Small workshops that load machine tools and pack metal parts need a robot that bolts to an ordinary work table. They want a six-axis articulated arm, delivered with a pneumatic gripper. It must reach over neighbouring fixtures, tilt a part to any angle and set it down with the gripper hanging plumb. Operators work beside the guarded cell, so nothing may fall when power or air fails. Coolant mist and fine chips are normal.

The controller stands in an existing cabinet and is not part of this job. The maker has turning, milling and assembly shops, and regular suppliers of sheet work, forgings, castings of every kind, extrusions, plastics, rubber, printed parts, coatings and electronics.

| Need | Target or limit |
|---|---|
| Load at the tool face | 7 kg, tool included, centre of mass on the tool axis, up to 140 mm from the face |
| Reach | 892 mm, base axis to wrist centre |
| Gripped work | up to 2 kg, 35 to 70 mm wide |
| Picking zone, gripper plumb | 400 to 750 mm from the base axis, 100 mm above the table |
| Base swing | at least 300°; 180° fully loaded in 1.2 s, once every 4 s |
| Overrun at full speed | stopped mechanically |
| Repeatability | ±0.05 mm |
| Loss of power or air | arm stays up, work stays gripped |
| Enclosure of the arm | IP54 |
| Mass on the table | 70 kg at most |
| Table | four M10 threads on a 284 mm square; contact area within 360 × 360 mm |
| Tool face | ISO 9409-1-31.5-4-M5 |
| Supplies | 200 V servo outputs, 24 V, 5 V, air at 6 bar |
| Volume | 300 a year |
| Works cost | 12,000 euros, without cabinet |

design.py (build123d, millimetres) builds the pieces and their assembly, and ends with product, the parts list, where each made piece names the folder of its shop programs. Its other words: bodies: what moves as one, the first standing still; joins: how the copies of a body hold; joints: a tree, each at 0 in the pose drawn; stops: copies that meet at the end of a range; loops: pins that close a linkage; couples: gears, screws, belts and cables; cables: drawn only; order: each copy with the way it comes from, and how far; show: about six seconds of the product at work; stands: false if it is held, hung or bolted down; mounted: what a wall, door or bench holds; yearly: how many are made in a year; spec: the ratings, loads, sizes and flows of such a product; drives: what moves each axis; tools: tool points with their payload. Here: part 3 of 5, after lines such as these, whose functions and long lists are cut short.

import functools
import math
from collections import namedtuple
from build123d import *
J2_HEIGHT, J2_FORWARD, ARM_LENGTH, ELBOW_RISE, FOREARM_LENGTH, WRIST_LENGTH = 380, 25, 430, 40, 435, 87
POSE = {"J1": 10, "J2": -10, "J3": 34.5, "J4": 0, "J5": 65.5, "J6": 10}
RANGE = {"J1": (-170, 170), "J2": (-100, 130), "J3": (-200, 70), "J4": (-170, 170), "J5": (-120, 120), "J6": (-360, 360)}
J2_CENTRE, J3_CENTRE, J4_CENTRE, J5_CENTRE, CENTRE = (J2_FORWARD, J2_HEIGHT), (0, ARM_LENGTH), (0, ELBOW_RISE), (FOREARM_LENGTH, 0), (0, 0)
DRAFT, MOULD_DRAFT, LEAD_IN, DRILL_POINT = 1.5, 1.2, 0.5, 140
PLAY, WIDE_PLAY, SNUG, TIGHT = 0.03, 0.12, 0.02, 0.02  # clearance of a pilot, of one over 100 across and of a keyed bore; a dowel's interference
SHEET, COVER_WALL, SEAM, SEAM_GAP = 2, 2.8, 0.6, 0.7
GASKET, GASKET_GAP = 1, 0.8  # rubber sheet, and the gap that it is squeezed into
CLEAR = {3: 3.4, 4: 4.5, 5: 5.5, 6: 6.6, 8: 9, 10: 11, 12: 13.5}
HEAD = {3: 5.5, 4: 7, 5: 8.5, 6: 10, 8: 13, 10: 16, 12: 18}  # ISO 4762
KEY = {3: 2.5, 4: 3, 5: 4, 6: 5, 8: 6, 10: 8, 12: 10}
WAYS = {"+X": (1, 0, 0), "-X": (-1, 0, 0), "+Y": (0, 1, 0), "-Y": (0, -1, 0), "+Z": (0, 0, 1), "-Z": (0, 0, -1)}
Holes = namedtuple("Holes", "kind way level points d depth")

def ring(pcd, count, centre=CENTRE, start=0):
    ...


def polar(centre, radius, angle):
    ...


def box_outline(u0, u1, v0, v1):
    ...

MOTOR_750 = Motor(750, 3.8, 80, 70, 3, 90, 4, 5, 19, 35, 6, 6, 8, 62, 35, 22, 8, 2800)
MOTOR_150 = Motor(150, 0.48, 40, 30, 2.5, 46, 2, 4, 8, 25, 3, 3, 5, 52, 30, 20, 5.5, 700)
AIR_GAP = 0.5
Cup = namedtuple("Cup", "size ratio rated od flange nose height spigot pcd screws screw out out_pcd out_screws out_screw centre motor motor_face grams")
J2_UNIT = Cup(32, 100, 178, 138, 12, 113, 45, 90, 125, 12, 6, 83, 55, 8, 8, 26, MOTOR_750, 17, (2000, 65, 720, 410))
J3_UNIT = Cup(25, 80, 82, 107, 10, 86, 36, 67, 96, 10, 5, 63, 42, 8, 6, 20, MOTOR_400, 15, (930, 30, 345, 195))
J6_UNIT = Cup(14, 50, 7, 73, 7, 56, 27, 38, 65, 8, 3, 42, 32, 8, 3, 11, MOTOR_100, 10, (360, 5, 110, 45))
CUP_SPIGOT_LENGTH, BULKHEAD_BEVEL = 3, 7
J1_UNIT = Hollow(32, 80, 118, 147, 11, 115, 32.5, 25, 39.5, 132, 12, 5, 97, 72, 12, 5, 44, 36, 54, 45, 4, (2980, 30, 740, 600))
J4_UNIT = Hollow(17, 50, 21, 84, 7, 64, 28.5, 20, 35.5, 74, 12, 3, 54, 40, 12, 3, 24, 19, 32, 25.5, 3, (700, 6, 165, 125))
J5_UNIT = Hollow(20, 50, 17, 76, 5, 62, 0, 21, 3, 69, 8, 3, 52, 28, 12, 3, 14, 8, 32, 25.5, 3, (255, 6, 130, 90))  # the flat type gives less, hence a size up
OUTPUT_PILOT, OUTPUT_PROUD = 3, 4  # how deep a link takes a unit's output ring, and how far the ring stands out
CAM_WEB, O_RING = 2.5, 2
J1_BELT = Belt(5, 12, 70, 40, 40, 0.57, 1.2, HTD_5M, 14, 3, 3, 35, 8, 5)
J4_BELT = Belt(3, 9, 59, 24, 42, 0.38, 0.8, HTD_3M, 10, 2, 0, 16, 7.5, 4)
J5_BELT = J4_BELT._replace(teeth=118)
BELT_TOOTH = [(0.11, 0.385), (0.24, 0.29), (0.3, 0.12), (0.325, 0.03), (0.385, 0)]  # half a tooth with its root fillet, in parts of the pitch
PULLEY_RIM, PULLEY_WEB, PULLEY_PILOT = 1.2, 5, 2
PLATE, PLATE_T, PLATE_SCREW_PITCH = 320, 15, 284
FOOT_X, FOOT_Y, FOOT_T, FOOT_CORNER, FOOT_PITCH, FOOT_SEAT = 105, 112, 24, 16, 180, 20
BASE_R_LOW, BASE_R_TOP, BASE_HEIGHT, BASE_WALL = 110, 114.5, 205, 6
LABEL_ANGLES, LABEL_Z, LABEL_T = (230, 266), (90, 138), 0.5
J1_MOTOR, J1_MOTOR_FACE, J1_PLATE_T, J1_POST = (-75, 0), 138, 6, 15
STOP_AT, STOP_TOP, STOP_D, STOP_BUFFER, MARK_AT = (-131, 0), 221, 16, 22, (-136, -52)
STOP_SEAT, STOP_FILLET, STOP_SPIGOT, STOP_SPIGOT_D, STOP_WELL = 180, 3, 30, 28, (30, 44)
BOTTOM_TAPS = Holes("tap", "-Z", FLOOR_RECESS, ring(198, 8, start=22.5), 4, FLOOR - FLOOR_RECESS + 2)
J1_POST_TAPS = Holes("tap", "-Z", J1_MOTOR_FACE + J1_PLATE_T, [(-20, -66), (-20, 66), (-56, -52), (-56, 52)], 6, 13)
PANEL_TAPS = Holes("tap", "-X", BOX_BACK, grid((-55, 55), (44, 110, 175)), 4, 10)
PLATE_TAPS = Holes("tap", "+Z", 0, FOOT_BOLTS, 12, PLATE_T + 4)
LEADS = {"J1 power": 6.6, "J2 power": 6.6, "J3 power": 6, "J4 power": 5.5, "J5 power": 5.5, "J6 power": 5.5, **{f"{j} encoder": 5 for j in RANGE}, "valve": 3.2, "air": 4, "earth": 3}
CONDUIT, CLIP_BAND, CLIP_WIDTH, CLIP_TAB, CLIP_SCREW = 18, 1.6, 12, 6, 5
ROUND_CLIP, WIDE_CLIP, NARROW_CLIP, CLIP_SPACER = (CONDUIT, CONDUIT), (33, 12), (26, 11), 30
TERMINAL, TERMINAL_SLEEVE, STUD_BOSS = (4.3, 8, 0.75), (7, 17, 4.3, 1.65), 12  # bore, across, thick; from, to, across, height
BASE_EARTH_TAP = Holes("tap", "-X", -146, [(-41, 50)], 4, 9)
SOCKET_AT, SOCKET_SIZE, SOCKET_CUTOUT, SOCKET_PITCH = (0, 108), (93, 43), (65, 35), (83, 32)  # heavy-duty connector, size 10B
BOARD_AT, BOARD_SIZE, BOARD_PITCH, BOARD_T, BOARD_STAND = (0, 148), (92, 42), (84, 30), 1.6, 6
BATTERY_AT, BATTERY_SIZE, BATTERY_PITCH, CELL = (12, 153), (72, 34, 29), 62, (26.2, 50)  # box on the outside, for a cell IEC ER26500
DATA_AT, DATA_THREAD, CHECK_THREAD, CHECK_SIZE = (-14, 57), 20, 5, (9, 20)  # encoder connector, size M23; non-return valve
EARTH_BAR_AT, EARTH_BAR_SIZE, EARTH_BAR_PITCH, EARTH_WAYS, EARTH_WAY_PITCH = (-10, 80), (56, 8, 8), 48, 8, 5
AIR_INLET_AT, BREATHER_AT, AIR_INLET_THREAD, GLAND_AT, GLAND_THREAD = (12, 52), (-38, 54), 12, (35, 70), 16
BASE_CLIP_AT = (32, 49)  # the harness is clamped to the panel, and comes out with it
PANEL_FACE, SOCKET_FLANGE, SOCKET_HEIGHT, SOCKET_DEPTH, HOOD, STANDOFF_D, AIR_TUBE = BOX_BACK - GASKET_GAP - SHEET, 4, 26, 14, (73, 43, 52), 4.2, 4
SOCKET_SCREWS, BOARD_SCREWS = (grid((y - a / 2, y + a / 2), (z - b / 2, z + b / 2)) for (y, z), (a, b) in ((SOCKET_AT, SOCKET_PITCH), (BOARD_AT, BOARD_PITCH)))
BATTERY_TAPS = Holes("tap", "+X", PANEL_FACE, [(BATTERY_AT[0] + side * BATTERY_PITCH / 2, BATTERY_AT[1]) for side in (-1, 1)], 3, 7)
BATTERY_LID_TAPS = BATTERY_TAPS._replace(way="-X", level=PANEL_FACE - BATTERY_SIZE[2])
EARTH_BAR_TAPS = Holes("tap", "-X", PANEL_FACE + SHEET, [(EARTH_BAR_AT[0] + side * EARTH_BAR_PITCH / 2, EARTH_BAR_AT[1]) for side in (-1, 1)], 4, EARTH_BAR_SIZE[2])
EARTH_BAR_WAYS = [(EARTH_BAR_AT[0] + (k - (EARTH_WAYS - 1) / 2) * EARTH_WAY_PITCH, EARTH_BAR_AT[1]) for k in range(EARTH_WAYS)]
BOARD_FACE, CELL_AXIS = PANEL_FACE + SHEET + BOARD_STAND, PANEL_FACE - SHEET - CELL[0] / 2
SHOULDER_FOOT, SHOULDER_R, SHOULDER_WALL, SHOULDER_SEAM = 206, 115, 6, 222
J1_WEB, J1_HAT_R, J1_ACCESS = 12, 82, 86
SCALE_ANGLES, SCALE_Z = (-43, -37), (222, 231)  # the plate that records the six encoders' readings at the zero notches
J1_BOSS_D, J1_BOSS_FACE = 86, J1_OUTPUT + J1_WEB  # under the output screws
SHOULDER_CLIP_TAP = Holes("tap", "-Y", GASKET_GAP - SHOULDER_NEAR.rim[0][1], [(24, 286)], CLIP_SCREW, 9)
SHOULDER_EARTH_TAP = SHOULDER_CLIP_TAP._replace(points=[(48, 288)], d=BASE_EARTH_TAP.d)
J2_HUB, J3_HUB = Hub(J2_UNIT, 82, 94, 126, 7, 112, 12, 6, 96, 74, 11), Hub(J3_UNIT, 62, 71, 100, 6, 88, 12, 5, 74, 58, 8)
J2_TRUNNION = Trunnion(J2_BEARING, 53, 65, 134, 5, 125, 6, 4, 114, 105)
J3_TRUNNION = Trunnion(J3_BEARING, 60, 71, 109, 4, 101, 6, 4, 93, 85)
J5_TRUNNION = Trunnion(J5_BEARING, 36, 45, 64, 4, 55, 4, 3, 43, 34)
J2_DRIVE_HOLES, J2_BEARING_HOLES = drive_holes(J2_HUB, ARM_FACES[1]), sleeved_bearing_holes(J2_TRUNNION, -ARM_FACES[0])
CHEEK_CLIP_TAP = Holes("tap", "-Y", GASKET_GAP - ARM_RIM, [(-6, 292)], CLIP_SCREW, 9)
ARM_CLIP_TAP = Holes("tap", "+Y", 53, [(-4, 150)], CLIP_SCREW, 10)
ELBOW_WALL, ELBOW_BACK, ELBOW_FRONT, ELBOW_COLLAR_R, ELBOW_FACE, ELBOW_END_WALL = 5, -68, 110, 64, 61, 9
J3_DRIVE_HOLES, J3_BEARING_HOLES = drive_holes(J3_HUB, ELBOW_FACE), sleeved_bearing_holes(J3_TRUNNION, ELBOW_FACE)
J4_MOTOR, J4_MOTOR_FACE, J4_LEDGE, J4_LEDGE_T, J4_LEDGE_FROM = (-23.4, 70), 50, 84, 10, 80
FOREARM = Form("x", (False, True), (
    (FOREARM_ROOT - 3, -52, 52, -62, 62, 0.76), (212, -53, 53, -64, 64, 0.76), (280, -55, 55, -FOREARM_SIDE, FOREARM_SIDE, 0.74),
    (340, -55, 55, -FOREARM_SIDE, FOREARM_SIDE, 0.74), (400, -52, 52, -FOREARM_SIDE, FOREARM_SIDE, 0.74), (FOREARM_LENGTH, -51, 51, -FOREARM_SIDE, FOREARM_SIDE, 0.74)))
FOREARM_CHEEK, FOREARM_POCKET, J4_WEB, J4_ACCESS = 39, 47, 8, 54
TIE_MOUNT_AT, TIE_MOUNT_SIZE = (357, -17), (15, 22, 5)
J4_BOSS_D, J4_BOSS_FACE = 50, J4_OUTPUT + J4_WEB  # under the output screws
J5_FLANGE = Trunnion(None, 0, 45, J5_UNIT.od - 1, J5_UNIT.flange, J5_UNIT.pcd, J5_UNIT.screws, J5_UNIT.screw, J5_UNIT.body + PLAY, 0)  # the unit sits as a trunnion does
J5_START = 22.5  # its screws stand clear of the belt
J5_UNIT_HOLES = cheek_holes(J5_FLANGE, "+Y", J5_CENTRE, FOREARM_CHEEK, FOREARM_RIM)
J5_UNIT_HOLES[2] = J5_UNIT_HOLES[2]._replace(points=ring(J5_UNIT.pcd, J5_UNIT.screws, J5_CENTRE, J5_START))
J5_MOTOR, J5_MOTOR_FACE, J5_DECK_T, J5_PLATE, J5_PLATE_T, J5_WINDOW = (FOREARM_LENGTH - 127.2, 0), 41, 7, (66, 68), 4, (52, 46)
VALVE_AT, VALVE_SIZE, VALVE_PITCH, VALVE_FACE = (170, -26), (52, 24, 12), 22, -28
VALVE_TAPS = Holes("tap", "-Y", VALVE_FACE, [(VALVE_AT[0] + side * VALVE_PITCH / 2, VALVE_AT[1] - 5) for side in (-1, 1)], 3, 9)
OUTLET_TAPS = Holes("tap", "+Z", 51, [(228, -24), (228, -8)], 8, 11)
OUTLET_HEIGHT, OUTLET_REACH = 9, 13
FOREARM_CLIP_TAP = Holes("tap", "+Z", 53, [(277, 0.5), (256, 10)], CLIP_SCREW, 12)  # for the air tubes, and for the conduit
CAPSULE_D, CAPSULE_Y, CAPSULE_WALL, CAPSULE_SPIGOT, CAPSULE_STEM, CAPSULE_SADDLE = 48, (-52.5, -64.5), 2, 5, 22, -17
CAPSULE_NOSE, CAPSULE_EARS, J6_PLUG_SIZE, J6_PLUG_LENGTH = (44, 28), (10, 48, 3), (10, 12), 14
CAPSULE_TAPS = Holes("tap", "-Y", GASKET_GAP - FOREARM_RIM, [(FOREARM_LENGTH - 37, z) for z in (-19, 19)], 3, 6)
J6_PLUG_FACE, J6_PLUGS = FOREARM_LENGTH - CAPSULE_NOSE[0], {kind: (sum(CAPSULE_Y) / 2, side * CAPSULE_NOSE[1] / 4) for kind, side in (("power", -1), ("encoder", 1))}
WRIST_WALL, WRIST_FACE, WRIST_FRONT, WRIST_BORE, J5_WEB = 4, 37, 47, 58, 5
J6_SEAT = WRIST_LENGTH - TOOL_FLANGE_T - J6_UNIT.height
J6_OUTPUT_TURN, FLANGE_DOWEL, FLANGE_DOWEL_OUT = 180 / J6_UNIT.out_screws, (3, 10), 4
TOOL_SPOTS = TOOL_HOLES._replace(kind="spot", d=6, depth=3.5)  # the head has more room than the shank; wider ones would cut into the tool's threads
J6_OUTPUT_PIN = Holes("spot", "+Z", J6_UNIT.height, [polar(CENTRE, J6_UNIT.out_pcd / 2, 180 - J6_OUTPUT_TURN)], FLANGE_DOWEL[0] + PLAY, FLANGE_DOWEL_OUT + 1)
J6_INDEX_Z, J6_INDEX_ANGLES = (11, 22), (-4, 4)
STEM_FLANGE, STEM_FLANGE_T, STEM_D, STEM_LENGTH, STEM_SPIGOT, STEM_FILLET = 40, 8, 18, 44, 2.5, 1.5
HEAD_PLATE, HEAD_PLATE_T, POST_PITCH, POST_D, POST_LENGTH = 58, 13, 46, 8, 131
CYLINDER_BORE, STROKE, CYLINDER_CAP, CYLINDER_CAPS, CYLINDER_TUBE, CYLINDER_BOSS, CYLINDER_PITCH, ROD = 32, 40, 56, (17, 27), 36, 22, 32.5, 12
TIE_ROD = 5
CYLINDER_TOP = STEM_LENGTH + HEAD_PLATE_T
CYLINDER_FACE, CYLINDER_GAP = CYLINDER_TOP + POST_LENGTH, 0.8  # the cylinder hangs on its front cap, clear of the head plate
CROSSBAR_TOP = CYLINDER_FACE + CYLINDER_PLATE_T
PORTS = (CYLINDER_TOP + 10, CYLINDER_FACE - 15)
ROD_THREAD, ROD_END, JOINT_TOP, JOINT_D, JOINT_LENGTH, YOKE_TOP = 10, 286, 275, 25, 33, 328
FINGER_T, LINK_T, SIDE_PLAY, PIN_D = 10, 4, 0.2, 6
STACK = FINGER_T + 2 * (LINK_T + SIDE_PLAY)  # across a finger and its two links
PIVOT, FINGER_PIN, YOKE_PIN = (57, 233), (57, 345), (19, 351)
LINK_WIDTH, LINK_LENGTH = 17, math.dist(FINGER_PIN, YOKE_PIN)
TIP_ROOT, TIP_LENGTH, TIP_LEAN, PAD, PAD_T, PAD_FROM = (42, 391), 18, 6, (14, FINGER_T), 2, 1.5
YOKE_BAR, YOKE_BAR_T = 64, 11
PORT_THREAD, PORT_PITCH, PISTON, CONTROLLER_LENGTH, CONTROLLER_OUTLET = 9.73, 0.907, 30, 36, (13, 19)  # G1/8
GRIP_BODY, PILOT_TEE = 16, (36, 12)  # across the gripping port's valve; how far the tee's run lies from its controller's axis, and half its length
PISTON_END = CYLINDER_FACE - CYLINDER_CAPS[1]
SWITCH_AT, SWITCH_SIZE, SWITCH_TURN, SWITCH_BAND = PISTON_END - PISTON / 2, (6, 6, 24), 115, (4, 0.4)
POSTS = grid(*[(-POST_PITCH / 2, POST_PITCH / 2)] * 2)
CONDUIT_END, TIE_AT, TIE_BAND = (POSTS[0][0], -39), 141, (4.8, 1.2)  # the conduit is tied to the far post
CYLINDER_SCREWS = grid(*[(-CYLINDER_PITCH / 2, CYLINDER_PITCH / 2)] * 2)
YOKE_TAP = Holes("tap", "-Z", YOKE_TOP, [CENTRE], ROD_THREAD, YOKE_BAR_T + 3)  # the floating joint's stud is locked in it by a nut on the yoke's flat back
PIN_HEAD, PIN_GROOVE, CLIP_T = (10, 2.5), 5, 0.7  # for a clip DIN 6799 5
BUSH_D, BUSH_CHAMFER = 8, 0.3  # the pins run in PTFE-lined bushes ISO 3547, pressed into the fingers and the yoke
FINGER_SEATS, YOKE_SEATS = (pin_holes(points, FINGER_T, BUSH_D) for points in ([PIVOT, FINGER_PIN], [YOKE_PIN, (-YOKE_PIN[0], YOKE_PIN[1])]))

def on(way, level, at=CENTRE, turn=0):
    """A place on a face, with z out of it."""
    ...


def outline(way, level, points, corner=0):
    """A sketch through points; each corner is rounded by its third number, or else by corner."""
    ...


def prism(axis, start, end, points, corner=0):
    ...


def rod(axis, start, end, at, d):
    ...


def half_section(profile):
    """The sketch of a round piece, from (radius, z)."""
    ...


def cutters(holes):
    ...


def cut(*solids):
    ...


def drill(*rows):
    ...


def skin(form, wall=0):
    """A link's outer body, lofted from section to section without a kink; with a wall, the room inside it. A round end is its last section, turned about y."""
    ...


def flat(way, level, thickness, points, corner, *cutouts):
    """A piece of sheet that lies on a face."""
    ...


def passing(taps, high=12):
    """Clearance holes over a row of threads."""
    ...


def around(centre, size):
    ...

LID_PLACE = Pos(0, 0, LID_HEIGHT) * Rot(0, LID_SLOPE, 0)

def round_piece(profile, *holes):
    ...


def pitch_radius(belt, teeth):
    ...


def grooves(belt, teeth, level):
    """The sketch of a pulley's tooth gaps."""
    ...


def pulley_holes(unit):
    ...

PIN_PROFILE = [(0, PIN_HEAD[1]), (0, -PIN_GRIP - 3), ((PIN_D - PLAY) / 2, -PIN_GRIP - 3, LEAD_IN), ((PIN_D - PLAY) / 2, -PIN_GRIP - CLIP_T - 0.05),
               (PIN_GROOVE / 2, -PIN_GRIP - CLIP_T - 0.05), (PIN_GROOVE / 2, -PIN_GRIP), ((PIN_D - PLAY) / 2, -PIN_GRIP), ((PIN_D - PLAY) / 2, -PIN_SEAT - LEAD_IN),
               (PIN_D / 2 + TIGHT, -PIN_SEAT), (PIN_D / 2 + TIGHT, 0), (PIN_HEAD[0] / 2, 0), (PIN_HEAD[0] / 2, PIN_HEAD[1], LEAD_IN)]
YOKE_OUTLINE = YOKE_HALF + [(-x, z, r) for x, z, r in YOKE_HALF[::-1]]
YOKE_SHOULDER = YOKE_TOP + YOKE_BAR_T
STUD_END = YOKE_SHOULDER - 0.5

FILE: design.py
def make_yoke():
    rebates = [prism("Y", side * FINGER_T / 2, side * STACK, box_outline(-YOKE_BAR, YOKE_BAR, YOKE_SHOULDER, YOKE_PIN[1] + LINK_WIDTH)) for side in (-1, 1)]
    return flat("+Y", -STACK / 2, STACK, YOKE_OUTLINE, 0, *rebates, *cutters(YOKE_SEATS), *cutters(YOKE_TAP))


def make_pivot_pin():
    return round_piece(PIN_PROFILE)


# ================================================================ bought: servo motors, z = 0 on the mounting face
def motor_length(motor):
    return motor.flange + motor.stator + motor.brake + motor.encoder


def rotor_profile(motor, gap=0):
    """Shaft, magnets, brake disc and code disc; with a gap, the room that they turn in."""
    shaft, rear = motor.shaft / 2 + PLAY * bool(gap), -motor_length(motor)
    discs = [(0.2 * motor.frame, rear + 5, rear + 6.5), (0.33 * motor.frame, rear + motor.encoder + motor.brake - 8, rear + motor.encoder + motor.brake - 5),
             (0.25 * motor.frame, -motor.flange - motor.stator + 4, -motor.flange - 4)]
    steps = [p for r, low, high in discs for p in ((shaft, low - gap), (r + gap, low - gap), (r + gap, high + gap), (shaft, high + gap))]
    return [(0, rear + 5 - gap), *steps[1:], (shaft, motor.shaft_length, LEAD_IN), (0, motor.shaft_length)]


def motor_flat(motor):
    """Half the width of a side of the frame."""
    return (motor.pcd - HEAD[motor.screw] - 2) / math.sqrt(2) - motor.frame / 2


def motor_section(motor, level):
    """The frame's square with its corners cut back, so that a key reaches the screws."""
    half, corner = motor.frame / 2, motor_flat(motor)
    return outline("+Z", level, [(half, -corner), (half, corner), (corner, half), (-corner, half), (-half, corner), (-half, -corner), (-corner, -half), (corner, -half)], 2)


def motor_holes(motor):
    return Holes("drill", "-Z", -motor.flange, ring(motor.pcd, motor.screws, start=45), CLEAR[motor.screw], motor.flange)


def end_tap(motor):
    return Holes("tap", "+Z", motor.shaft_length, [CENTRE], motor.end_screw, 2.5 * motor.end_screw)


def key(motor, start, end, play=0):
    return prism("Z", start, end, box_outline(0, motor.shaft / 2 + 0.4 * motor.key + 10 * play, -(motor.key + play) / 2, (motor.key + play) / 2))


def plugs(motor):
    """The middles of the outer faces of the encoder's plug and of the power plug."""
    return [(motor.frame / 2 + motor.plug, side * (motor.frame / 16 + 1.5), motor.encoder / 2 - motor_length(motor)) for side in (-1, 1)]


@functools.cache
def make_stator(motor):
    with BuildPart() as stator:
        with BuildSketch():
            Rectangle(motor.frame, motor.frame)
            Circle(motor.pcd / 2 + motor.screw, mode=Mode.INTERSECT)
        extrude(amount=-motor.flange)
        extrude(motor_section(motor, -motor.flange), motor.stator, dir=WAYS["-Z"])
        revolve(half_section([(0, 0), (motor.pilot / 2, 0), (motor.pilot / 2, motor.pilot_length, 0.3), (0, motor.pilot_length)]), Axis.Z)
        revolve(half_section(rotor_profile(motor, AIR_GAP)), Axis.Z, mode=Mode.SUBTRACT)
        drill(motor_holes(motor))
    return stator.part


@functools.cache
def make_rotor(motor):
    with BuildPart() as rotor:
        revolve(half_section(rotor_profile(motor)), Axis.Z)
        add(key(motor, 0.4 * motor.shaft_length, motor.shaft_length - 1))
        drill(end_tap(motor))
    return rotor.part


@functools.cache
def make_brake(motor):
    with BuildPart() as brake:
        extrude(motor_section(motor, -motor.flange - motor.stator), motor.brake, dir=WAYS["-Z"])
        revolve(half_section(rotor_profile(motor, AIR_GAP)), Axis.Z, mode=Mode.SUBTRACT)
    return brake.part


@functools.cache
def make_encoder(motor):
    rear, front = -motor_length(motor), motor.encoder - motor_length(motor)
    with BuildPart() as encoder:
        revolve(half_section([(0, rear), (0.31 * motor.frame, rear, 2), (0.31 * motor.frame, front), (0, front)]), Axis.Z)
        for x, y, _ in plugs(motor):
            extrude(outline("+Z", front, box_outline(0.25 * motor.frame, x, y - abs(y) + 0.5, y + abs(y) - 0.5), 1), motor.encoder - 3, dir=WAYS["-Z"])
        revolve(half_section(rotor_profile(motor, AIR_GAP)), Axis.Z, mode=Mode.SUBTRACT)
    return encoder.part


# ================================================================ bought: strain wave units, bearings and belts
def output_taps(unit):
    return Holes("tap", "+Z", unit.height, ring(unit.out_pcd, unit.out_screws), unit.out_screw, 2 * unit.out_screw + 1)


def input_taps(unit):
    return Holes("tap", "-Z", -unit.input_end, ring(unit.hub_pcd, 6), unit.hub_screw, 2 * unit.hub_screw)


def flange_holes(unit):
    return Holes("drill", "+Z", unit.flange, ring(unit.pcd, unit.screws), CLEAR[unit.screw], unit.flange)


def inside(unit):
    """Radius and lower end of the flexspline, and the underside of the output ring."""
    low = 0 if isinstance(unit, Cup) else 2 * unit.hub_screw + 4 - unit.input_end
    return round(1.27 * unit.size), low, unit.height - 2 * unit.out_screw - 3


def raceway(unit, play=0):
    """The square track of the crossed rollers, between output ring and housing."""
    z, half = (inside(unit)[2] + unit.height - OUTPUT_PROUD) / 2, unit.out_screw / 2 + play
    return half_section([(unit.out / 2 - half, z), (unit.out / 2, z - half), (unit.out / 2 + half, z), (unit.out / 2, z + half)])


def o_ring_bore(unit):
    return unit.pcd - 4 * unit.screw


@functools.cache
def make_unit_housing(unit):
    (cup, low, under), top = inside(unit), unit.height - OUTPUT_PROUD
    room = [(unit.out / 2 + PLAY, top), (unit.out / 2 + PLAY, under - 0.5), (cup + PLAY, under - 0.5)]
    if isinstance(unit, Cup):
        groove = [(o_ring_bore(unit) / 2 + u * O_RING, v * O_RING) for u, v in ((-0.15, 0), (-0.15, 0.8), (1.15, 0.8), (1.15, 0))]
        profile = [(cup + PLAY, -CUP_SPIGOT_LENGTH), (unit.spigot / 2, -CUP_SPIGOT_LENGTH, 0.3), (unit.spigot / 2, 0), *groove]
    else:
        foot = [(unit.body / 2, -unit.below, LEAD_IN), (unit.body / 2, 0)] if unit.below else []
        profile = [(cup + PLAY, low - 1), (unit.hub / 2 + PLAY, low - 1), (unit.hub / 2 + PLAY, -unit.below), *foot]
    nose = (unit.nose if isinstance(unit, Cup) else unit.body) / 2
    with BuildPart() as housing:
        revolve(half_section([*profile, (unit.od / 2, 0, 0.3), (unit.od / 2, unit.flange, LEAD_IN), (nose, unit.flange), (nose, top, LEAD_IN), *room]), Axis.Z)
        revolve(raceway(unit), Axis.Z, mode=Mode.SUBTRACT)
        drill(flange_holes(unit))
    return housing.part


@functools.cache
def make_unit_rollers(unit):
    with BuildPart() as rollers:
        revolve(raceway(unit), Axis.Z)
    return rollers.part


@functools.cache
def make_unit_output(unit):
    """The output ring with the flexspline's thin cup under it."""
    (cup, low, under), bore = inside(unit), unit.centre / 2 if isinstance(unit, Cup) else unit.shaft / 2 + PLAY
    with BuildPart() as output:
        revolve(half_section([(bore, under), (cup - 1, under), (cup - 1, low), (cup, low), (cup, under), (unit.out / 2, under),
                              (unit.out / 2, unit.height, LEAD_IN), (bore, unit.height, 0.3)]), Axis.Z)
        revolve(raceway(unit, PLAY), Axis.Z, mode=Mode.SUBTRACT)
        cut(*(rod("Z", unit.height - output_taps(unit).depth, unit.height, point, unit.out_screw) for point in output_taps(unit).points))
        if unit == J6_UNIT:
            drill(J6_OUTPUT_PIN)
    return output.part


@functools.cache
def make_wave_generator(unit):
    """The cam on a motor's keyed shaft; a screw draws its web onto the shaft's end."""
    motor, cam, wide = unit.motor, inside(unit)[0] - 1 - PLAY, round(unit.size / 3.5)
    bore, hub, end, hole = (motor.shaft + SNUG) / 2, 0.9 * motor.shaft, motor.shaft_length - unit.motor_face, CLEAR[motor.end_screw] / 2
    with BuildPart() as generator:
        revolve(half_section([(bore, 0, LEAD_IN), (cam, 0), (cam, wide), (hub, wide), (hub, end + CAM_WEB), (hole, end + CAM_WEB), (hole, end), (bore, end)]), Axis.Z)
        cut(key(motor, 0, end, SNUG))
    return generator.part


@functools.cache
def make_input_shaft(unit):
    """The hollow shaft with its cam."""
    (cup, low, _), taps = inside(unit), input_taps(unit)
    cam, high, shaft = cup - 1 - PLAY, low + (unit.size - 1) // 4, unit.shaft / 2
    with BuildPart() as generator:
        revolve(half_section([(unit.bore / 2, taps.level), (unit.hub / 2, taps.level, 0.3), (unit.hub / 2, low - 2), (shaft, low - 2), (shaft, low), (cam, low), (cam, high),
                              (shaft, high), (shaft, unit.height - 1), (unit.bore / 2, unit.height - 1)]), Axis.Z)
        cut(*(rod("Z", taps.level, taps.level + taps.depth, point, taps.d) for point in taps.points))
    return generator.part


def make_o_ring(bore, cord):
    with BuildPart() as seal:
        Torus((bore + cord) / 2, cord / 2)
    return seal.part


def make_outer_ring(bearing):
    """With the two lip seals."""
    third, wide = (bearing.od - bearing.bore) / 6, bearing.width
    lip, land = bearing.bore / 2 + third + PLAY, bearing.od / 2 - third
    with BuildPart() as outer:
        revolve(half_section([(bearing.od / 2, 0, 0.3), (bearing.od / 2, wide, 0.3), (land, wide), (land, wide - 0.3), (lip, wide - 0.3), (lip, wide - 1), (land, wide - 1),
                              (land, 1), (lip, 1), (lip, 0.3), (land, 0.3), (land, 0)]), Axis.Z)
        with Locations((0, 0, wide / 2)):
            Torus((bearing.od + bearing.bore) / 4, 0.8 * third + PLAY, mode=Mode.SUBTRACT)
    return outer.part


def make_inner_ring(bearing):
    third, wide = (bearing.od - bearing.bore) / 6, bearing.width
    with BuildPart() as inner:
        revolve(half_section([(bearing.bore / 2, 0, 0.3), (bearing.bore / 2 + third, 0), (bearing.bore / 2 + third, wide), (bearing.bore / 2, wide, 0.3)]), Axis.Z)
        with Locations((0, 0, wide / 2)):
            Torus((bearing.od + bearing.bore) / 4, 0.8 * third)
    return inner.part


def set_screw_tap(belt, motor):
    return Holes("tap", "+Y", belt.hub / 2, [(0, -(belt.face + belt.hub_length) / 2 - PULLEY_RIM)], belt.set_screw, (belt.hub - motor.shaft) / 2)


@functools.cache
def make_motor_pulley(belt, motor):
    """z = 0 is the middle of the belt."""
    tip, half, bore, tap = pitch_radius(belt, belt.small) - belt.line, belt.face / 2, (motor.shaft + SNUG) / 2, set_screw_tap(belt, motor)
    rim, out = tip + belt.flange, half + PULLEY_RIM
    with BuildPart() as pulley:
        revolve(half_section([(bore, -out - belt.hub_length, 0.3), (belt.hub / 2, -out - belt.hub_length), (belt.hub / 2, -out), (rim, -out), (rim, -half), (tip, -half),
                              (tip, half), (rim, half), (rim, out), (bore, out)]), Axis.Z)
        extrude(grooves(belt, belt.small, -half), belt.face, mode=Mode.SUBTRACT)
        cut(key(motor, -out - belt.hub_length, out, SNUG), rod("Y", 0, tap.level + 1, tap.points[0], tap.d))
    return pulley.part


def make_belt(belt, centres):
    """The reducer's pulley turns about the origin, the motor's about x = centres."""
    large, small = pitch_radius(belt, belt.large), pitch_radius(belt, belt.small)
    leave = math.acos((large - small) / centres)
    wrap, run = large * (math.pi - leave), centres * math.sin(leave)
    stretch = 2 * (wrap + run + small * leave) / (belt.teeth * belt.pitch)

    def along(s, out):
        """On the upper half, s from the back of the reducer's pulley and out from the pitch line."""
        if s < wrap:
            return polar(CENTRE, large + out, 180 - math.degrees(s / large))
        if s < wrap + run:
            return polar(polar(CENTRE, large + out, math.degrees(leave)), s - wrap, math.degrees(leave) - 90)
        return polar((centres, 0), small + out, math.degrees(leave - (s - wrap - run) / small))

    tooth = [(-u, v) for u, v in BELT_TOOTH[::-1]] + BELT_TOOTH
    steps = [((k + u) * belt.pitch, v) for k in range(belt.teeth) for u, v in tooth]
    upper = [along(s * stretch, -belt.line - v * belt.pitch) for s, v in steps if 0 < s < belt.teeth * belt.pitch / 2]
    (ax, ay), (bx, by) = along(wrap, belt.back), along(wrap + run, belt.back)
    with BuildPart() as loop:
        with BuildSketch():
            with BuildLine():
                ThreePointArc((ax, -ay), (-large - belt.back, 0), (ax, ay))
                Line((ax, ay), (bx, by))
                ThreePointArc((bx, by), (centres + small + belt.back, 0), (bx, -by))
                Line((bx, -by), (ax, -ay))
            make_face()
            Polygon(*[(x, -y) for x, y in upper], *upper[::-1], align=None, mode=Mode.SUBTRACT)
        extrude(amount=belt.width / 2, both=True)
    return loop.part


# ================================================================ bought: fittings, connector and air parts
def hexagon(level, flats):
    return outline("+Z", level, ring(flats / math.cos(math.pi / 6), 6))


def foil(low, high, angles):
    """A label on a round wall, between two places (radius, z)."""
    with BuildPart() as label:
        revolve(half_section([low, (low[0] + LABEL_T, low[1]), (high[0] + LABEL_T, high[1]), high]), Axis.Z, angles[1] - angles[0])
    return label.part


def make_rating_plate():
    return foil(*((BASE_R_LOW + (BASE_R_TOP - BASE_R_LOW) * z / BASE_HEIGHT, z) for z in LABEL_Z), LABEL_ANGLES)


def make_zero_plate():
    return foil(*((SHOULDER_R, z) for z in SCALE_Z), SCALE_ANGLES)


def make_j6_index():
    return foil(*((J6_UNIT.nose / 2, z) for z in J6_INDEX_Z), J6_INDEX_ANGLES)


def make_blanking_plug(hole, wall):
    r = hole / 2 + 0.4
    return round_piece([(0, 0), (r - 2, 0), (r - 2, -wall), (r, -wall, LEAD_IN), (r, 0), (r + 2.5, 0), (r + 2.5, 2, 1), (0, 2)])


def make_socket():
    """The connector's housing and insert, z = 0 on the panel."""
    with BuildPart() as socket:
        extrude(outline("+Z", 0, around(CENTRE, SOCKET_SIZE), 4), SOCKET_FLANGE, dir=WAYS["+Z"])
        extrude(outline("+Z", 0, around(CENTRE, HOOD), 5), SOCKET_HEIGHT, dir=WAYS["+Z"])
        extrude(outline("+Z", 0, around(CENTRE, [size - 1 for size in SOCKET_CUTOUT]), 2), SOCKET_DEPTH, dir=WAYS["-Z"])
        with GridLocations(*SOCKET_PITCH, 2, 2):
            Hole(CLEAR[4] / 2)
    return socket.part


def make_hood():
    with BuildPart() as hood:
        extrude(outline("+Z", SOCKET_HEIGHT, around(CENTRE, HOOD), 5), HOOD[2], dir=WAYS["+Z"])
        fillet(hood.edges().group_by(Axis.Z)[-1], 4)
        extrude(hexagon(SOCKET_HEIGHT + HOOD[2], 30), 8, dir=WAYS["+Z"])
        add(rod("Z", SOCKET_HEIGHT + HOOD[2], SOCKET_HEIGHT + HOOD[2] + 24, CENTRE, 27))
    return hood.part


def cell_body():
    return rod("Y", BATTERY_AT[0] - CELL[1] / 2, BATTERY_AT[0] + CELL[1] / 2, (CELL_AXIS, BATTERY_AT[1]), CELL[0])


def make_battery():
    with BuildPart() as cell:
        add(cell_body())
    return cell.part


def bores(*rows):
    """A bought piece's threads, at their full size."""
    return [cutter for row in rows for cutter in cutters(row._replace(kind="spot"))]


def make_battery_holder():
    bed = prism("X", BATTERY_LID_TAPS.level, CELL_AXIS, around(BATTERY_AT, CELL[::-1]))
    return flat("-X", PANEL_FACE, BATTERY_SIZE[2], around(BATTERY_AT, BATTERY_SIZE), 3, bed, cell_body(), *bores(BATTERY_TAPS, BATTERY_LID_TAPS))


def make_battery_lid():
    return flat("-X", BATTERY_LID_TAPS.level, SHEET, around(BATTERY_AT, BATTERY_SIZE), 3, *passing(BATTERY_LID_TAPS))


def make_earth_bar():
    ways = Holes("spot", "+X", EARTH_BAR_TAPS.level + EARTH_BAR_SIZE[2], EARTH_BAR_WAYS, 3, 6)
    return flat("+X", EARTH_BAR_TAPS.level, EARTH_BAR_SIZE[2], around(EARTH_BAR_AT, EARTH_BAR_SIZE), 0, *bores(EARTH_BAR_TAPS, ways))


def make_encoder_connector():
    with BuildPart() as connector:
        extrude(hexagon(0, DATA_THREAD + 5), 4, dir=WAYS["+Z"])
        revolve(half_section([(0, -10), (DATA_THREAD / 2, -10, LEAD_IN), (DATA_THREAD / 2, 0), (11.5, 0), (11.5, 22, LEAD_IN), (10, 22), (10, 8), (0, 8)]), Axis.Z)
    return connector.part


def make_bulkhead(thread, bore):
    """A fitting that passes through the panel, z = 0 on its outside."""
    with BuildPart() as fitting:
        extrude(hexagon(0, thread + 4), 5, dir=WAYS["+Z"])
        revolve(half_section([(0, -10), (thread / 2, -10, LEAD_IN), (thread / 2, 0), (thread / 2 + 1.5, 0), (thread / 2 + 1.5, thread + 2, 1), (0, thread + 2)]), Axis.Z)
        cut(rod("Z", -10, thread + 2, CENTRE, bore))
    return fitting.part


def make_air_inlet():
    with BuildPart() as inlet:
        add(make_bulkhead(AIR_INLET_THREAD, AIR_TUBE + 0.2))
        cut(rod("Z", -10, -5, CENTRE, CHECK_THREAD))
    return inlet.part


def make_non_return_valve():
    across, length = CHECK_SIZE
    return round_piece([(1.2, -4), (CHECK_THREAD / 2, -4, LEAD_IN), (CHECK_THREAD / 2, 0), (across / 2, 0), (across / 2, length, 1),
                        (AIR_TUBE / 2, length), (AIR_TUBE / 2, 8), (1.2, 8)])


def make_breather():
    """The valve's exhaust leaves the closed arm through its porous cap."""
    with BuildPart() as breather:
        add(make_bulkhead(AIR_INLET_THREAD, 7))
        add(rod("Z", AIR_INLET_THREAD, AIR_INLET_THREAD + 2, CENTRE, AIR_INLET_THREAD))
    return breather.part


def make_ring_terminal():
    (bore, across, thick), (start, end, sleeve, high) = TERMINAL, TERMINAL_SLEEVE
    with BuildPart() as terminal:
        with BuildSketch():
            Circle(across / 2)
            Rectangle(start + 1, 2.8, align=(Align.MIN, Align.CENTER))
            Circle(bore / 2, mode=Mode.SUBTRACT)
        extrude(amount=thick)
        add(rod("X", start, end, (0, high), sleeve))
    return terminal.part


def make_valve():
    return flat("-Y", VALVE_FACE, VALVE_SIZE[2], around(VALVE_AT, VALVE_SIZE), 2, *passing(VALVE_TAPS, VALVE_SIZE[2]))


def make_outlet():
    """A push-in elbow through the forearm's roof; its tube leaves along x."""
    with BuildPart() as elbow:
        extrude(hexagon(0, 11), 3, dir=WAYS["+Z"])
        revolve(half_section([(0, -OUTLET_TAPS.depth), (OUTLET_TAPS.d / 2, -OUTLET_TAPS.depth, LEAD_IN), (OUTLET_TAPS.d / 2, 0), (5, 0), (5, OUTLET_HEIGHT + 5.5, 1), (0, OUTLET_HEIGHT + 5.5)]), Axis.Z)
        add(rod("X", 0, OUTLET_REACH, (0, OUTLET_HEIGHT), 9))
        cut(rod("Z", -OUTLET_TAPS.depth, OUTLET_HEIGHT + 3, CENTRE, AIR_TUBE + 0.2), rod("X", 0, OUTLET_REACH, (0, OUTLET_HEIGHT), AIR_TUBE))
    return elbow.part


def in_clip(loop):
    """The middle of a P-clip's loop, as (x, z) from its screw."""
    return -loop[0] / 2 - CLIP_BAND - CLIP_TAB, loop[1] / 2 + CLIP_BAND


def make_clip(loop):
    """A P-clip: its screw stands at the origin, what it holds runs along y."""
    centre, half = in_clip(loop), CLIP_WIDTH / 2
    outer, inner = (rod("Y", -half, half, centre, CONDUIT + 2 * band) if loop == ROUND_CLIP else
                    prism("Y", -half, half, around(centre, [size + 2 * band for size in loop]), 2.5 + band) for band in (CLIP_BAND, 0))
    with BuildPart() as clip:
        add(outer)
        extrude(outline("+Z", 0, [(centre[0], -half), (CLIP_TAB, -half, 4), (CLIP_TAB, half, 4), (centre[0], half)]), 2 * CLIP_BAND, dir=WAYS["+Z"])
        cut(inner, rod("Z", 0, 2 * CLIP_BAND, CENTRE, CLEAR[CLIP_SCREW]))
    return clip.part


def make_conduit_tie():
    (wide, thick), loops = TIE_BAND, ((POSTS[0], POST_D), (CONDUIT_END, CONDUIT))
    with BuildPart() as tie:
        with BuildSketch(Plane.XY.offset(TIE_AT)):
            with Locations((Vector(POSTS[0]) + Vector(CONDUIT_END)) / 2):
                Rectangle(wide, math.dist(POSTS[0], CONDUIT_END))
            for more, mode in ((thick, Mode.ADD), (0, Mode.SUBTRACT)):
                for centre, d in loops:
                    with Locations(centre):
                        Circle(d / 2 + more, mode=mode)
        extrude(amount=wide / 2, both=True)
    return tie.part


def onward(first, *kinds):
    """The leads of the motors from J6 back to the given joint."""
    return [f"{j} {kind}" for j in reversed(RANGE) if j >= first for kind in kinds]

def in_layers(*rows):
    """Where each lead lies in a bundle of rows: along its row, and from row to row."""
    heights, lay = [max(LEADS[lead] for lead in row) for row in rows], {}
    for k, row in enumerate(rows):
        widths = [LEADS[lead] for lead in row]
        lay |= {lead: (sum(widths[:n]) + (widths[n] - sum(widths)) / 2, sum(heights[:k]) + (heights[k] - sum(heights)) / 2) for n, lead in enumerate(row)}
    return lay


def on_motor(j):
    """The leads that pass a joint's sleeve lie in one layer on its motor's flat and the slants beside that: along the flat, and out from it."""
    lay, corner = {}, motor_flat(MOTORS[j])
    for lead, (along, _) in in_layers(["air", "valve", *onward(j, "encoder", "power")]).items():
        beyond_corner = max(0, abs(along) - corner)
        turn = 45 * bool(beyond_corner)
        u, v = polar(polar((abs(along) - beyond_corner, 0), beyond_corner, -turn), LEADS[lead] / 2 + 0.1, 90 - turn)
        lay[lead] = (math.copysign(u, along), v)
    return lay


def make_harness_strap(j):
    """Round a motor, the layer of leads on the flat that looks to +y, and the motor's own two where they come back to its plugs."""
    (wide, thick), motor = TIE_BAND, MOTORS[j]
    leads = [((u, v + motor.frame / 2), LEADS[lead]) for lead, (u, v) in on_motor(j).items()]
    leads += [((y, motor.plug / 2 - x), LEADS[lead]) for (x, y, _), lead in zip(plugs(motor), (f"{j} encoder", f"{j} power"))]
    with BuildPart() as strap:
        with BuildSketch() as held:
            add(motor_section(motor, 0))
            for place, d in leads:
                with Locations(place):
                    Circle(d / 2)
            make_hull()
            inner = held.face()
            offset(amount=thick)
            add(inner, mode=Mode.SUBTRACT)
        extrude(amount=wide / 2, both=True)
    return strap.part


def make_capsule_housing():
    (inner, outer), wide, mouth = CAPSULE_Y, CAPSULE_NOSE[1], -J5_TRUNNION.seat - J5_TRUNNION.flange
    ears = around((CAPSULE_TAPS.points[0][0], 0), CAPSULE_EARS)
    with BuildPart() as housing:
        add([rod("Y", inner, outer, J5_CENTRE, CAPSULE_D), rod("Y", inner, mouth + CAPSULE_SPIGOT, J5_CENTRE, J5_TRUNNION.bore - 0.2)])
        extrude(outline("+Y", outer, box_outline(J6_PLUG_FACE, FOREARM_LENGTH, -wide / 2, wide / 2)), inner - outer, dir=WAYS["+Y"])
        extrude(outline("-Y", CAPSULE_TAPS.level, ears, 3), CAPSULE_EARS[2], dir=WAYS["-Y"])
        cut(rod("Y", inner - CAPSULE_WALL, outer + CAPSULE_WALL, J5_CENTRE, CAPSULE_D - 2 * CAPSULE_WALL), rod("Y", inner - CAPSULE_WALL, 0, J5_CENTRE, CAPSULE_STEM + 0.2))
        cut(*passing(CAPSULE_TAPS))
    return housing.part


def make_capsule_rotor():
    inner, outer = (y + side * (CAPSULE_WALL + 0.1) for y, side in zip(CAPSULE_Y, (-1, 1)))
    with BuildPart() as rotor:
        add([rod("Y", inner, outer, CENTRE, CAPSULE_D - 3 * CAPSULE_WALL), rod("Y", inner, CAPSULE_SADDLE, CENTRE, CAPSULE_STEM)])
        extrude(on("+X", 0) * motor_section(J6_UNIT.motor, 0), CAPSULE_STEM, both=True, mode=Mode.SUBTRACT)
    return rotor.part


def make_j6_plug():
    return flat("+Z", 0, J6_PLUG_LENGTH, around(CENTRE, J6_PLUG_SIZE), 1.5)


def make_tie_mount():
    """Its foam tape takes up the cover's curve."""
    side = min(row[3] for row in FOREARM.rows)
    with BuildPart() as mount:
        extrude(outline("+Y", side - TIE_MOUNT_SIZE[2], around(TIE_MOUNT_AT, TIE_MOUNT_SIZE), 2), 2 * TIE_MOUNT_SIZE[2], dir=WAYS["+Y"])
        cut(skin(FOREARM), prism("Y", side - 3.5, side - 1.5, around(TIE_MOUNT_AT, (5, 30))), rod("Y", side - 6, side - 2, TIE_MOUNT_AT, 6))
    return mount.part


CYLINDER_TAPS = Holes("tap", "+Z", CYLINDER_FACE, CYLINDER_SCREWS, 4, 8)


def make_cylinder():
    with BuildPart() as cylinder:
        extrude(outline("+Z", CYLINDER_TOP + CYLINDER_GAP, around(CENTRE, (CYLINDER_CAP, CYLINDER_CAP)), 4), CYLINDER_CAPS[0], dir=WAYS["+Z"])
        extrude(outline("+Z", CYLINDER_FACE, around(CENTRE, (CYLINDER_CAP, CYLINDER_CAP)), 4), CYLINDER_CAPS[1], dir=WAYS["-Z"])
        add([rod("Z", PORTS[0], CYLINDER_FACE, CENTRE, CYLINDER_TUBE), rod("Z", CYLINDER_FACE, CROSSBAR_TOP - 2, CENTRE, CYLINDER_BOSS)])
        add([rod("Z", *PORTS, point, TIE_ROD) for point in CYLINDER_SCREWS])
        cut(rod("Z", PISTON_END - PISTON - STROKE, PISTON_END, CENTRE, CYLINDER_BORE), rod("Z", PISTON_END, CROSSBAR_TOP, CENTRE, ROD + 2 * PLAY))
        cut(*(rod("X", -CYLINDER_CAP / 2, 7 - CYLINDER_CAP / 2, (0, z), PORT_THREAD) for z in PORTS), rod("Z", *PORTS, (-12, 0), 3))
        cut(*(rod("X", -CYLINDER_CAP / 2, -9.5, (0, z), 4) for z in PORTS))
        cut(*(rod("Z", CYLINDER_FACE - CYLINDER_TAPS.depth, CYLINDER_FACE, point, CYLINDER_TAPS.d) for point in CYLINDER_TAPS.points))
        cut(*(rod("Z", CYLINDER_TOP, CYLINDER_FACE, point, POST_D + 0.5) for point in POSTS))
    return cylinder.part


def make_piston_rod():
    piston, shoulder = CYLINDER_BORE / 2 - PLAY, 2 * JOINT_TOP - ROD_END
    return round_piece([(0, PISTON_END - PISTON), (piston, PISTON_END - PISTON), (piston, PISTON_END), (ROD / 2, PISTON_END), (ROD / 2, shoulder),
                        (ROD_THREAD / 2, shoulder), (ROD_THREAD / 2, ROD_END, 1), (0, ROD_END)])


def make_floating_joint():
    end = JOINT_TOP + JOINT_LENGTH
    with BuildPart() as joint:
        revolve(half_section([(ROD_THREAD / 2, JOINT_TOP), (8, JOINT_TOP), (8, JOINT_TOP + 6), (JOINT_D / 2, JOINT_TOP + 6, 2), (JOINT_D / 2, end, 3), (ROD_THREAD / 2, end),
                              (ROD_THREAD / 2, STUD_END, 1), (0, STUD_END), (0, ROD_END + 2), (ROD_THREAD / 2, ROD_END + 2)]), Axis.Z)
        extrude(hexagon(JOINT_TOP, 17), 6, dir=WAYS["+Z"])
        extrude(hexagon(end, 14), 7, dir=WAYS["+Z"])
        cut(rod("Z", JOINT_TOP, ROD_END, CENTRE, ROD_THREAD))
    return joint.part


def make_speed_controller():
    """z = 0 on the cylinder's port; the tube leaves along -y."""
    high, reach = CONTROLLER_OUTLET
    with BuildPart() as controller:
        extrude(hexagon(0, 13), 5, dir=WAYS["+Z"])
        revolve(half_section([(0, -6), (PORT_THREAD / 2, -6, LEAD_IN), (PORT_THREAD / 2, 0), (6.2, 0), (6.2, 20), (2, 20), (2, CONTROLLER_LENGTH - 6),
                              (4, CONTROLLER_LENGTH - 6), (4, CONTROLLER_LENGTH, LEAD_IN), (0, CONTROLLER_LENGTH)]), Axis.Z)
        extrude(hexagon(20, 8), 3, dir=WAYS["+Z"])
        add(rod("Y", -reach, 0, (0, high), 9))
        cut(rod("Z", -6, high + 3, CENTRE, AIR_TUBE + 0.2), rod("Y", -reach, 0, (0, high), AIR_TUBE))
    return controller.part


def make_grip_controller():
    """A speed controller with a pilot-operated non-return valve; the pilot's port lies opposite the tube."""
    high, reach = CONTROLLER_OUTLET
    with BuildPart() as controller:
        add(make_speed_controller())
        add([rod("Z", 5, 20, CENTRE, GRIP_BODY), rod("Y", 0, reach, (0, high), 9)])
        cut(rod("Z", -6, high + 3, CENTRE, AIR_TUBE + 0.2), rod("Y", -reach, 0, (0, high), AIR_TUBE), rod("Y", 5, reach, (0, high), AIR_TUBE))
    return controller.part


def make_pilot_tee():
    """Drawn in the frame of the speed controller that its stem is plugged into; its run lies along z."""
    (high, reach), (away, half) = CONTROLLER_OUTLET, PILOT_TEE
    with BuildPart() as tee:
        add([rod("Z", high - half, high + half, (0, -away), 9), rod("Y", -away, -reach, (0, high), 8), rod("Y", -reach - 1, 14 - reach, (0, high), AIR_TUBE)])
        cut(rod("Z", high - half, high + half, (0, -away), AIR_TUBE), rod("Y", -away, 14 - reach, (0, high), 2.5))
    return tee.part


def make_reed_switch():
    with BuildPart() as switch:
        with Locations(((CYLINDER_TUBE + SWITCH_SIZE[0]) / 2, 0)):
            Box(*SWITCH_SIZE)
    return switch.part


def make_switch_band():
    wide, thick = SWITCH_BAND
    with BuildPart() as band:
        with BuildSketch():
            for more, mode in ((2 * thick, Mode.ADD), (0, Mode.SUBTRACT)):
                Circle((CYLINDER_TUBE + more) / 2, mode=mode)
                Rectangle((CYLINDER_TUBE + more) / 2 + SWITCH_SIZE[0], SWITCH_SIZE[1] + more, align=(Align.MIN, Align.CENTER), mode=mode)
        extrude(amount=wide / 2, both=True)
    return band.part


# ================================================================ standard parts
BUTTON_HEAD = {3: (5.7, 1.65), 4: (7.6, 2.2), 5: (9.5, 2.75)}  # ISO 7380
WASHER = {4: (4.3, 9, 0.8), 6: (6.4, 12, 1.6), 12: (13, 24, 2.5)}  # ISO 7089


@functools.cache
def make_screw(standard, d, length):
    shank = [(0, -length), (d / 2, -length, 0.12 * d), (d / 2, 0)]
    if standard == "ISO4762":
        head, top, flats = [(HEAD[d] / 2, 0), (HEAD[d] / 2, d, 0.1 * d)], d, KEY[d]
    elif standard == "ISO7380":
        (across, top), flats = BUTTON_HEAD[d], 0.63 * d
        head = [(across / 2, 0), (across / 2, 0.15 * top), (0.39 * across, 0.65 * top), (0.23 * across, top)]
    else:
        head, top, flats = [], 0, d / 2
    with BuildPart() as screw:
        revolve(half_section([*shank, *head, (0, top)]), Axis.Z)
        extrude(hexagon(top, flats), 0.55 * (top or d), dir=WAYS["-Z"], mode=Mode.SUBTRACT)
    return screw.part


def make_nut(d, flats, height):
    with BuildPart() as nut:
        extrude(hexagon(0, flats), height, dir=WAYS["+Z"])
        Hole(d / 2)
    return nut.part


def make_ring(bore, across, height):
    return round_piece(box_outline(bore / 2, across / 2, 0, height))


def make_dowel(d, length):
    return round_piece([(0, 0), (d / 2, 0, 0.1 * d), (d / 2, length, 0.1 * d), (0, length)])


def make_pivot_bush():
    bore, outside, half = PIN_D / 2, (BUSH_D + TIGHT) / 2, FINGER_T / 2
    return round_piece([(bore, -half, BUSH_CHAMFER), (outside, -half, BUSH_CHAMFER), (outside, half, BUSH_CHAMFER), (bore, half, BUSH_CHAMFER)])


def make_e_clip():
    with BuildPart() as clip:
        with BuildSketch():
            Circle(PIN_GROOVE + 0.5)
            Circle(PIN_GROOVE / 2, mode=Mode.SUBTRACT)
            Rectangle(2 * PIN_GROOVE, 0.82 * PIN_GROOVE, align=(Align.MIN, Align.CENTER), mode=Mode.SUBTRACT)
        extrude(amount=CLIP_T)
    return clip.part


# ================================================================ where everything stands
ON_BASE = Pos(0, 0, PLATE_T)
ON_SHOULDER = ON_BASE * Rot(0, 0, POSE["J1"])
ON_ARM = ON_SHOULDER * Pos(J2_FORWARD, 0, J2_HEIGHT) * Rot(0, POSE["J2"], 0)
ON_ELBOW = ON_ARM * Pos(0, 0, ARM_LENGTH) * Rot(0, POSE["J3"], 0)
ON_FOREARM = ON_ELBOW * Pos(0, 0, ELBOW_RISE) * Rot(POSE["J4"], 0, 0)
ON_WRIST = ON_FOREARM * Pos(FOREARM_LENGTH, 0, 0) * Rot(0, POSE["J5"], 0)
ON_TOOL = ON_WRIST * on("+X", WRIST_LENGTH, turn=90 + POSE["J6"])
ON_LID, FOREARM_SIDES, TOOL_SIDES = ON_ELBOW * LID_PLACE, (ON_FOREARM, ON_FOREARM * Rot(180, 0, 0)), (ON_TOOL * Rot(0, 0, 180), ON_TOOL)

J2_SEAT, J3_SEAT, J5_SEAT = J2_HUB.output - J2_UNIT.height, J3_HUB.output - J3_UNIT.height, J5_FLANGE.seat + J5_UNIT.flange
J4_BELT_ANGLE = math.degrees(math.atan2(J4_MOTOR[1] - ELBOW_RISE, J4_MOTOR[0]))
UNITS = {"J1": J1_UNIT, "J2": J2_UNIT, "J3": J3_UNIT, "J4": J4_UNIT, "J5": J5_UNIT, "J6": J6_UNIT}
MOTORS = {"J1": MOTOR_750, "J2": J2_UNIT.motor, "J3": J3_UNIT.motor, "J4": MOTOR_150, "J5": MOTOR_150, "J6": J6_UNIT.motor}
BELTS, TRUNNIONS = {"J1": J1_BELT, "J4": J4_BELT, "J5": J5_BELT}, {"J2": J2_TRUNNION, "J3": J3_TRUNNION, "J5": J5_TRUNNION}
CENTRES = {"J1": math.dist(J1_MOTOR, CENTRE), "J4": math.dist(J4_MOTOR, J4_CENTRE), "J5": math.dist(J5_MOTOR, J5_CENTRE)}
HOUSING = {"J1": ON_BASE * on("+Z", BASE_HEIGHT), "J2": ON_ARM * on("+Y", J2_SEAT), "J3": ON_ELBOW * on("+Y", J3_SEAT), "J4": ON_ELBOW * on("+X", ELBOW_FRONT, J4_CENTRE),
           "J5": ON_FOREARM * on("-Y", J5_SEAT, J5_CENTRE, J5_START), "J6": ON_WRIST * on("+X", J6_SEAT, turn=22.5)}
OUTPUT = {"J1": ON_SHOULDER * on("+Z", BASE_HEIGHT), "J2": ON_SHOULDER * on("+Y", J2_SEAT, J2_CENTRE), "J3": ON_ARM * on("+Y", J3_SEAT, J3_CENTRE),
          "J4": ON_FOREARM * on("+X", ELBOW_FRONT), "J5": ON_WRIST * on("-Y", J5_SEAT), "J6": ON_TOOL * on("+Z", J6_SEAT - WRIST_LENGTH, turn=J6_OUTPUT_TURN)}
STATOR = {"J1": ON_BASE * on("+Z", J1_MOTOR_FACE, J1_MOTOR), "J2": ON_ARM * on("+Y", J2_SEAT - J2_UNIT.motor_face, turn=-90),
          "J3": ON_ELBOW * on("+Y", J3_SEAT - J3_UNIT.motor_face), "J4": ON_ELBOW * on("+X", J4_MOTOR_FACE, J4_MOTOR, -90),
          "J5": ON_FOREARM * on("+Y", J5_MOTOR_FACE, J5_MOTOR, 180), "J6": ON_WRIST * on("+X", J6_SEAT - J6_UNIT.motor_face, turn=180)}
ROTOR = {**STATOR, "J4": STATOR["J4"] * Rot(0, 0, 90 + J4_BELT_ANGLE + 180 / J4_BELT.small)}
INPUT = {**{j: ROTOR[j] * Pos(0, 0, UNITS[j].motor_face) for j in ("J2", "J3", "J6")},
         "J1": HOUSING["J1"] * Rot(0, 0, 180), "J4": HOUSING["J4"] * Rot(0, 0, J4_BELT_ANGLE), "J5": HOUSING["J5"] * Rot(0, 0, 180 - J5_START)}
REDUCER_PULLEY = {j: INPUT[j] * on("-Z", -UNITS[j].input_end) for j in BELTS}
BELT = {j: REDUCER_PULLEY[j] * Pos(0, 0, BELTS[j].face / 2) for j in BELTS}
MOTOR_PULLEY = {j: ROTOR[j] * Pos(0, 0, (ROTOR[j].inverse() * BELT[j]).position.Z) for j in BELTS}
HUB = {"J2": ON_SHOULDER * on("+Y", J2_HUB.output, J2_CENTRE), "J3": ON_ARM * on("+Y", J3_HUB.output, J3_CENTRE)}
TRUNNION = {j: frame * on("-Y", -TRUNNIONS[j].seat, at) for j, frame, at in (("J2", ON_SHOULDER, J2_CENTRE), ("J3", ON_ARM, J3_CENTRE), ("J5", ON_FOREARM, J5_CENTRE))}
BEARING = {j: frame * on("+Y", -TRUNNIONS[j].shoulder) for j, frame in (("J2", ON_ARM), ("J3", ON_ELBOW), ("J5", ON_WRIST))}
SLEEVE = {"J2": ON_ARM * on("-Y", J2_BEARING_HOLES[2].level), "J3": ON_ELBOW * on("-Y", J3_BEARING_HOLES[2].level)}
STRAP = {j: STATOR[j] * on("+Z", MOTORS[j].encoder + MOTORS[j].brake / 2 - motor_length(MOTORS[j]), turn=90) for j in SLEEVE}
STOP = ON_BASE * on("+Z", STOP_SEAT, STOP_AT)
SOCKET, DATA, AIR_INLET, BREATHER, GLAND = (ON_BASE * on("-X", PANEL_FACE, at) for at in (SOCKET_AT, DATA_AT, AIR_INLET_AT, BREATHER_AT, GLAND_AT))
BOARD = ON_BASE * on("+X", BOARD_FACE, BOARD_AT)
OUTLETS = [ON_FOREARM * on("+Z", OUTLET_TAPS.level, at) for at in OUTLET_TAPS.points]
CLIPS = [ON_ARM * on("+Y", ARM_CLIP_TAP.level, ARM_CLIP_TAP.points[0]),
         *(ON_FOREARM * on("+Z", FOREARM_CLIP_TAP.level, point, turn) for point, turn in zip(FOREARM_CLIP_TAP.points, (90, -90)))]
BASE_CLIP = ON_BASE * on("+X", PANEL_FACE + SHEET + CLIP_SPACER, BASE_CLIP_AT, -90)
CHEEK_CLIPS = [frame * on("-Y", tap.level, tap.points[0]) for frame, tap in ((ON_SHOULDER, SHOULDER_CLIP_TAP), (ON_ARM, CHEEK_CLIP_TAP))]
EARTH_STUDS = [frame * on(tap.way, tap.level, tap.points[0], -90) for frame, tap in ((ON_BASE, BASE_EARTH_TAP), (ON_SHOULDER, SHOULDER_EARTH_TAP))]
TUBE = {"J1": ON_SHOULDER * on("+Z", J1_BOSS_FACE), "J4": ON_FOREARM * on("+X", J4_BOSS_FACE)}
HEAD_PLATE_AT, CYLINDER_PLATE_AT, CROSSBAR_AT = (ON_TOOL * Pos(0, 0, z) for z in (STEM_LENGTH, CYLINDER_FACE, CROSSBAR_TOP))
CONTROLLERS = [ON_TOOL * on("-X", -CYLINDER_CAP / 2, (0, z), -90) for z in PORTS]
REED_SWITCH = ON_TOOL * on("+Z", SWITCH_AT, turn=SWITCH_TURN)
LINK_ANGLE = math.degrees(math.atan2(FINGER_PIN[1] - YOKE_PIN[1], YOKE_PIN[0] - FINGER_PIN[0]))
LINKS = [side * on("+Y", y, FINGER_PIN, LINK_ANGLE) for side in TOOL_SIDES for y in (-STACK / 2, STACK / 2 - LINK_T)]
PADS = [side * on("+Y", 0, TIP_ROOT) * Rot(90, 0, 0) * Rot(0, TIP_LEAN - 90, 0) * Pos(PAD_FROM + PAD[0] / 2, 0, 0) for side in TOOL_SIDES]
PINS = [ON_TOOL * on("+Y", STACK / 2, (side * x, z)) for x, z in (PIVOT, FINGER_PIN, YOKE_PIN) for side in (-1, 1)]


def over(frame, holes, grip=0):
    """Places on a row of holes, grip above its face."""
    return [frame * on(holes.way, holes.level + sum(WAYS[holes.way]) * grip, point) for point in holes.points]


def in_wells(frame, *covers):
    return [frame * on(cover.way, sum(WAYS[cover.way]) * (level + COVER_WALL), (x, z)) for cover in covers for x, z, level, _ in cover.wells]


def behind_panel(points):
    return [ON_BASE * on("+X", PANEL_FACE + SHEET, point) for point in points]


Screws = namedtuple("Screws", "standard d length body places")
CAP_HEAD, BUTTON, GRUB = "ISO4762", "ISO7380", "ISO4026"
# Screws of drives, clips and gripper take medium thread locker; the output faces of the cup units take flange sealant.
# Each joint's link before and after it, the link that carries its motor, and the lengths of its screws: flange, output, motor, pulley or cam.
JOINTS = {"J1": ("base", "shoulder", "base", (20, 20, 14, 12)), "J2": ("shoulder", "upper arm", "upper arm", (25, 25, 16, 16)),
          "J3": ("upper arm", "elbow", "elbow", (20, 20, 14, 12)), "J4": ("elbow", "forearm", "elbow", (16, 14, 10, 10)),
          "J5": ("forearm", "wrist", "forearm", (10, 10, 10, 10)), "J6": ("wrist", "tool", "wrist", (16, 10, 10, 8))}
OUTPUT_GRIP = {"J1": J1_WEB, "J2": J2_HUB.web, "J3": J3_HUB.web, "J4": J4_WEB, "J5": J5_WEB}


def output_link(j):
    before, after, carrier, _ = JOINTS[j]
    return after if carrier == before else before


def drive_screws(j):
    unit, motor, (_, _, carrier, (flange, output, mount, drive)) = UNITS[j], MOTORS[j], JOINTS[j]
    places = over(OUTPUT[j], output_taps(unit), OUTPUT_GRIP[j]) if j in OUTPUT_GRIP else over(ON_TOOL, TOOL_SPOTS, -TOOL_SPOTS.depth)
    flange_places = over(HOUSING[j], flange_holes(unit)) if j != "J5" else over(ON_FOREARM, J5_UNIT_HOLES[2], unit.flange)
    screws = {f"{j} flange screw": Screws(CAP_HEAD, unit.screw, flange, carrier, flange_places),
              f"{j} output screw": Screws(CAP_HEAD, unit.out_screw, output, output_link(j), places),
              f"{j} motor screw": Screws(CAP_HEAD, motor.screw, mount, carrier, over(STATOR[j], motor_holes(motor)))}
    if j not in BELTS:
        return {**screws, f"{j} cam screw": Screws(CAP_HEAD, motor.end_screw, drive, f"{j} rotor", over(ROTOR[j], end_tap(motor), CAM_WEB))}
    tap = set_screw_tap(BELTS[j], motor)
    return {**screws, f"{j} pulley screw": Screws(CAP_HEAD, unit.hub_screw, drive, f"{j} input", over(REDUCER_PULLEY[j], pulley_holes(unit))),
            f"{j} set screw": Screws(GRUB, tap.d, round(tap.depth), f"{j} rotor", over(MOTOR_PULLEY[j], tap))}


SCREWS = {
    **{name: screws for j in JOINTS for name, screws in drive_screws(j).items()},
    "Foot bolt": Screws(CAP_HEAD, 12, 35, "base", over(ON_BASE, PLATE_TAPS, FOOT_SEAT + WASHER[12][2])),
    "Bottom screw": Screws(BUTTON, 4, 10, "base", over(ON_BASE, BOTTOM_TAPS, GASKET_GAP + SHEET)),
    "J1 plate screw": Screws(CAP_HEAD, 6, 16, "base", over(ON_BASE, J1_POST_TAPS, J1_PLATE_T + WASHER[6][2])),
    "Panel screw": Screws(BUTTON, 4, 10, "base", over(ON_BASE, PANEL_TAPS, GASKET_GAP + SHEET)),
    "Socket screw": Screws(CAP_HEAD, 4, 12, "base", [ON_BASE * on("-X", PANEL_FACE - SOCKET_FLANGE, point) for point in SOCKET_SCREWS]),
    "Board screw": Screws(BUTTON, 3, 8, "base", [place * Pos(0, 0, BOARD_STAND + BOARD_T) for place in behind_panel(BOARD_SCREWS)]),
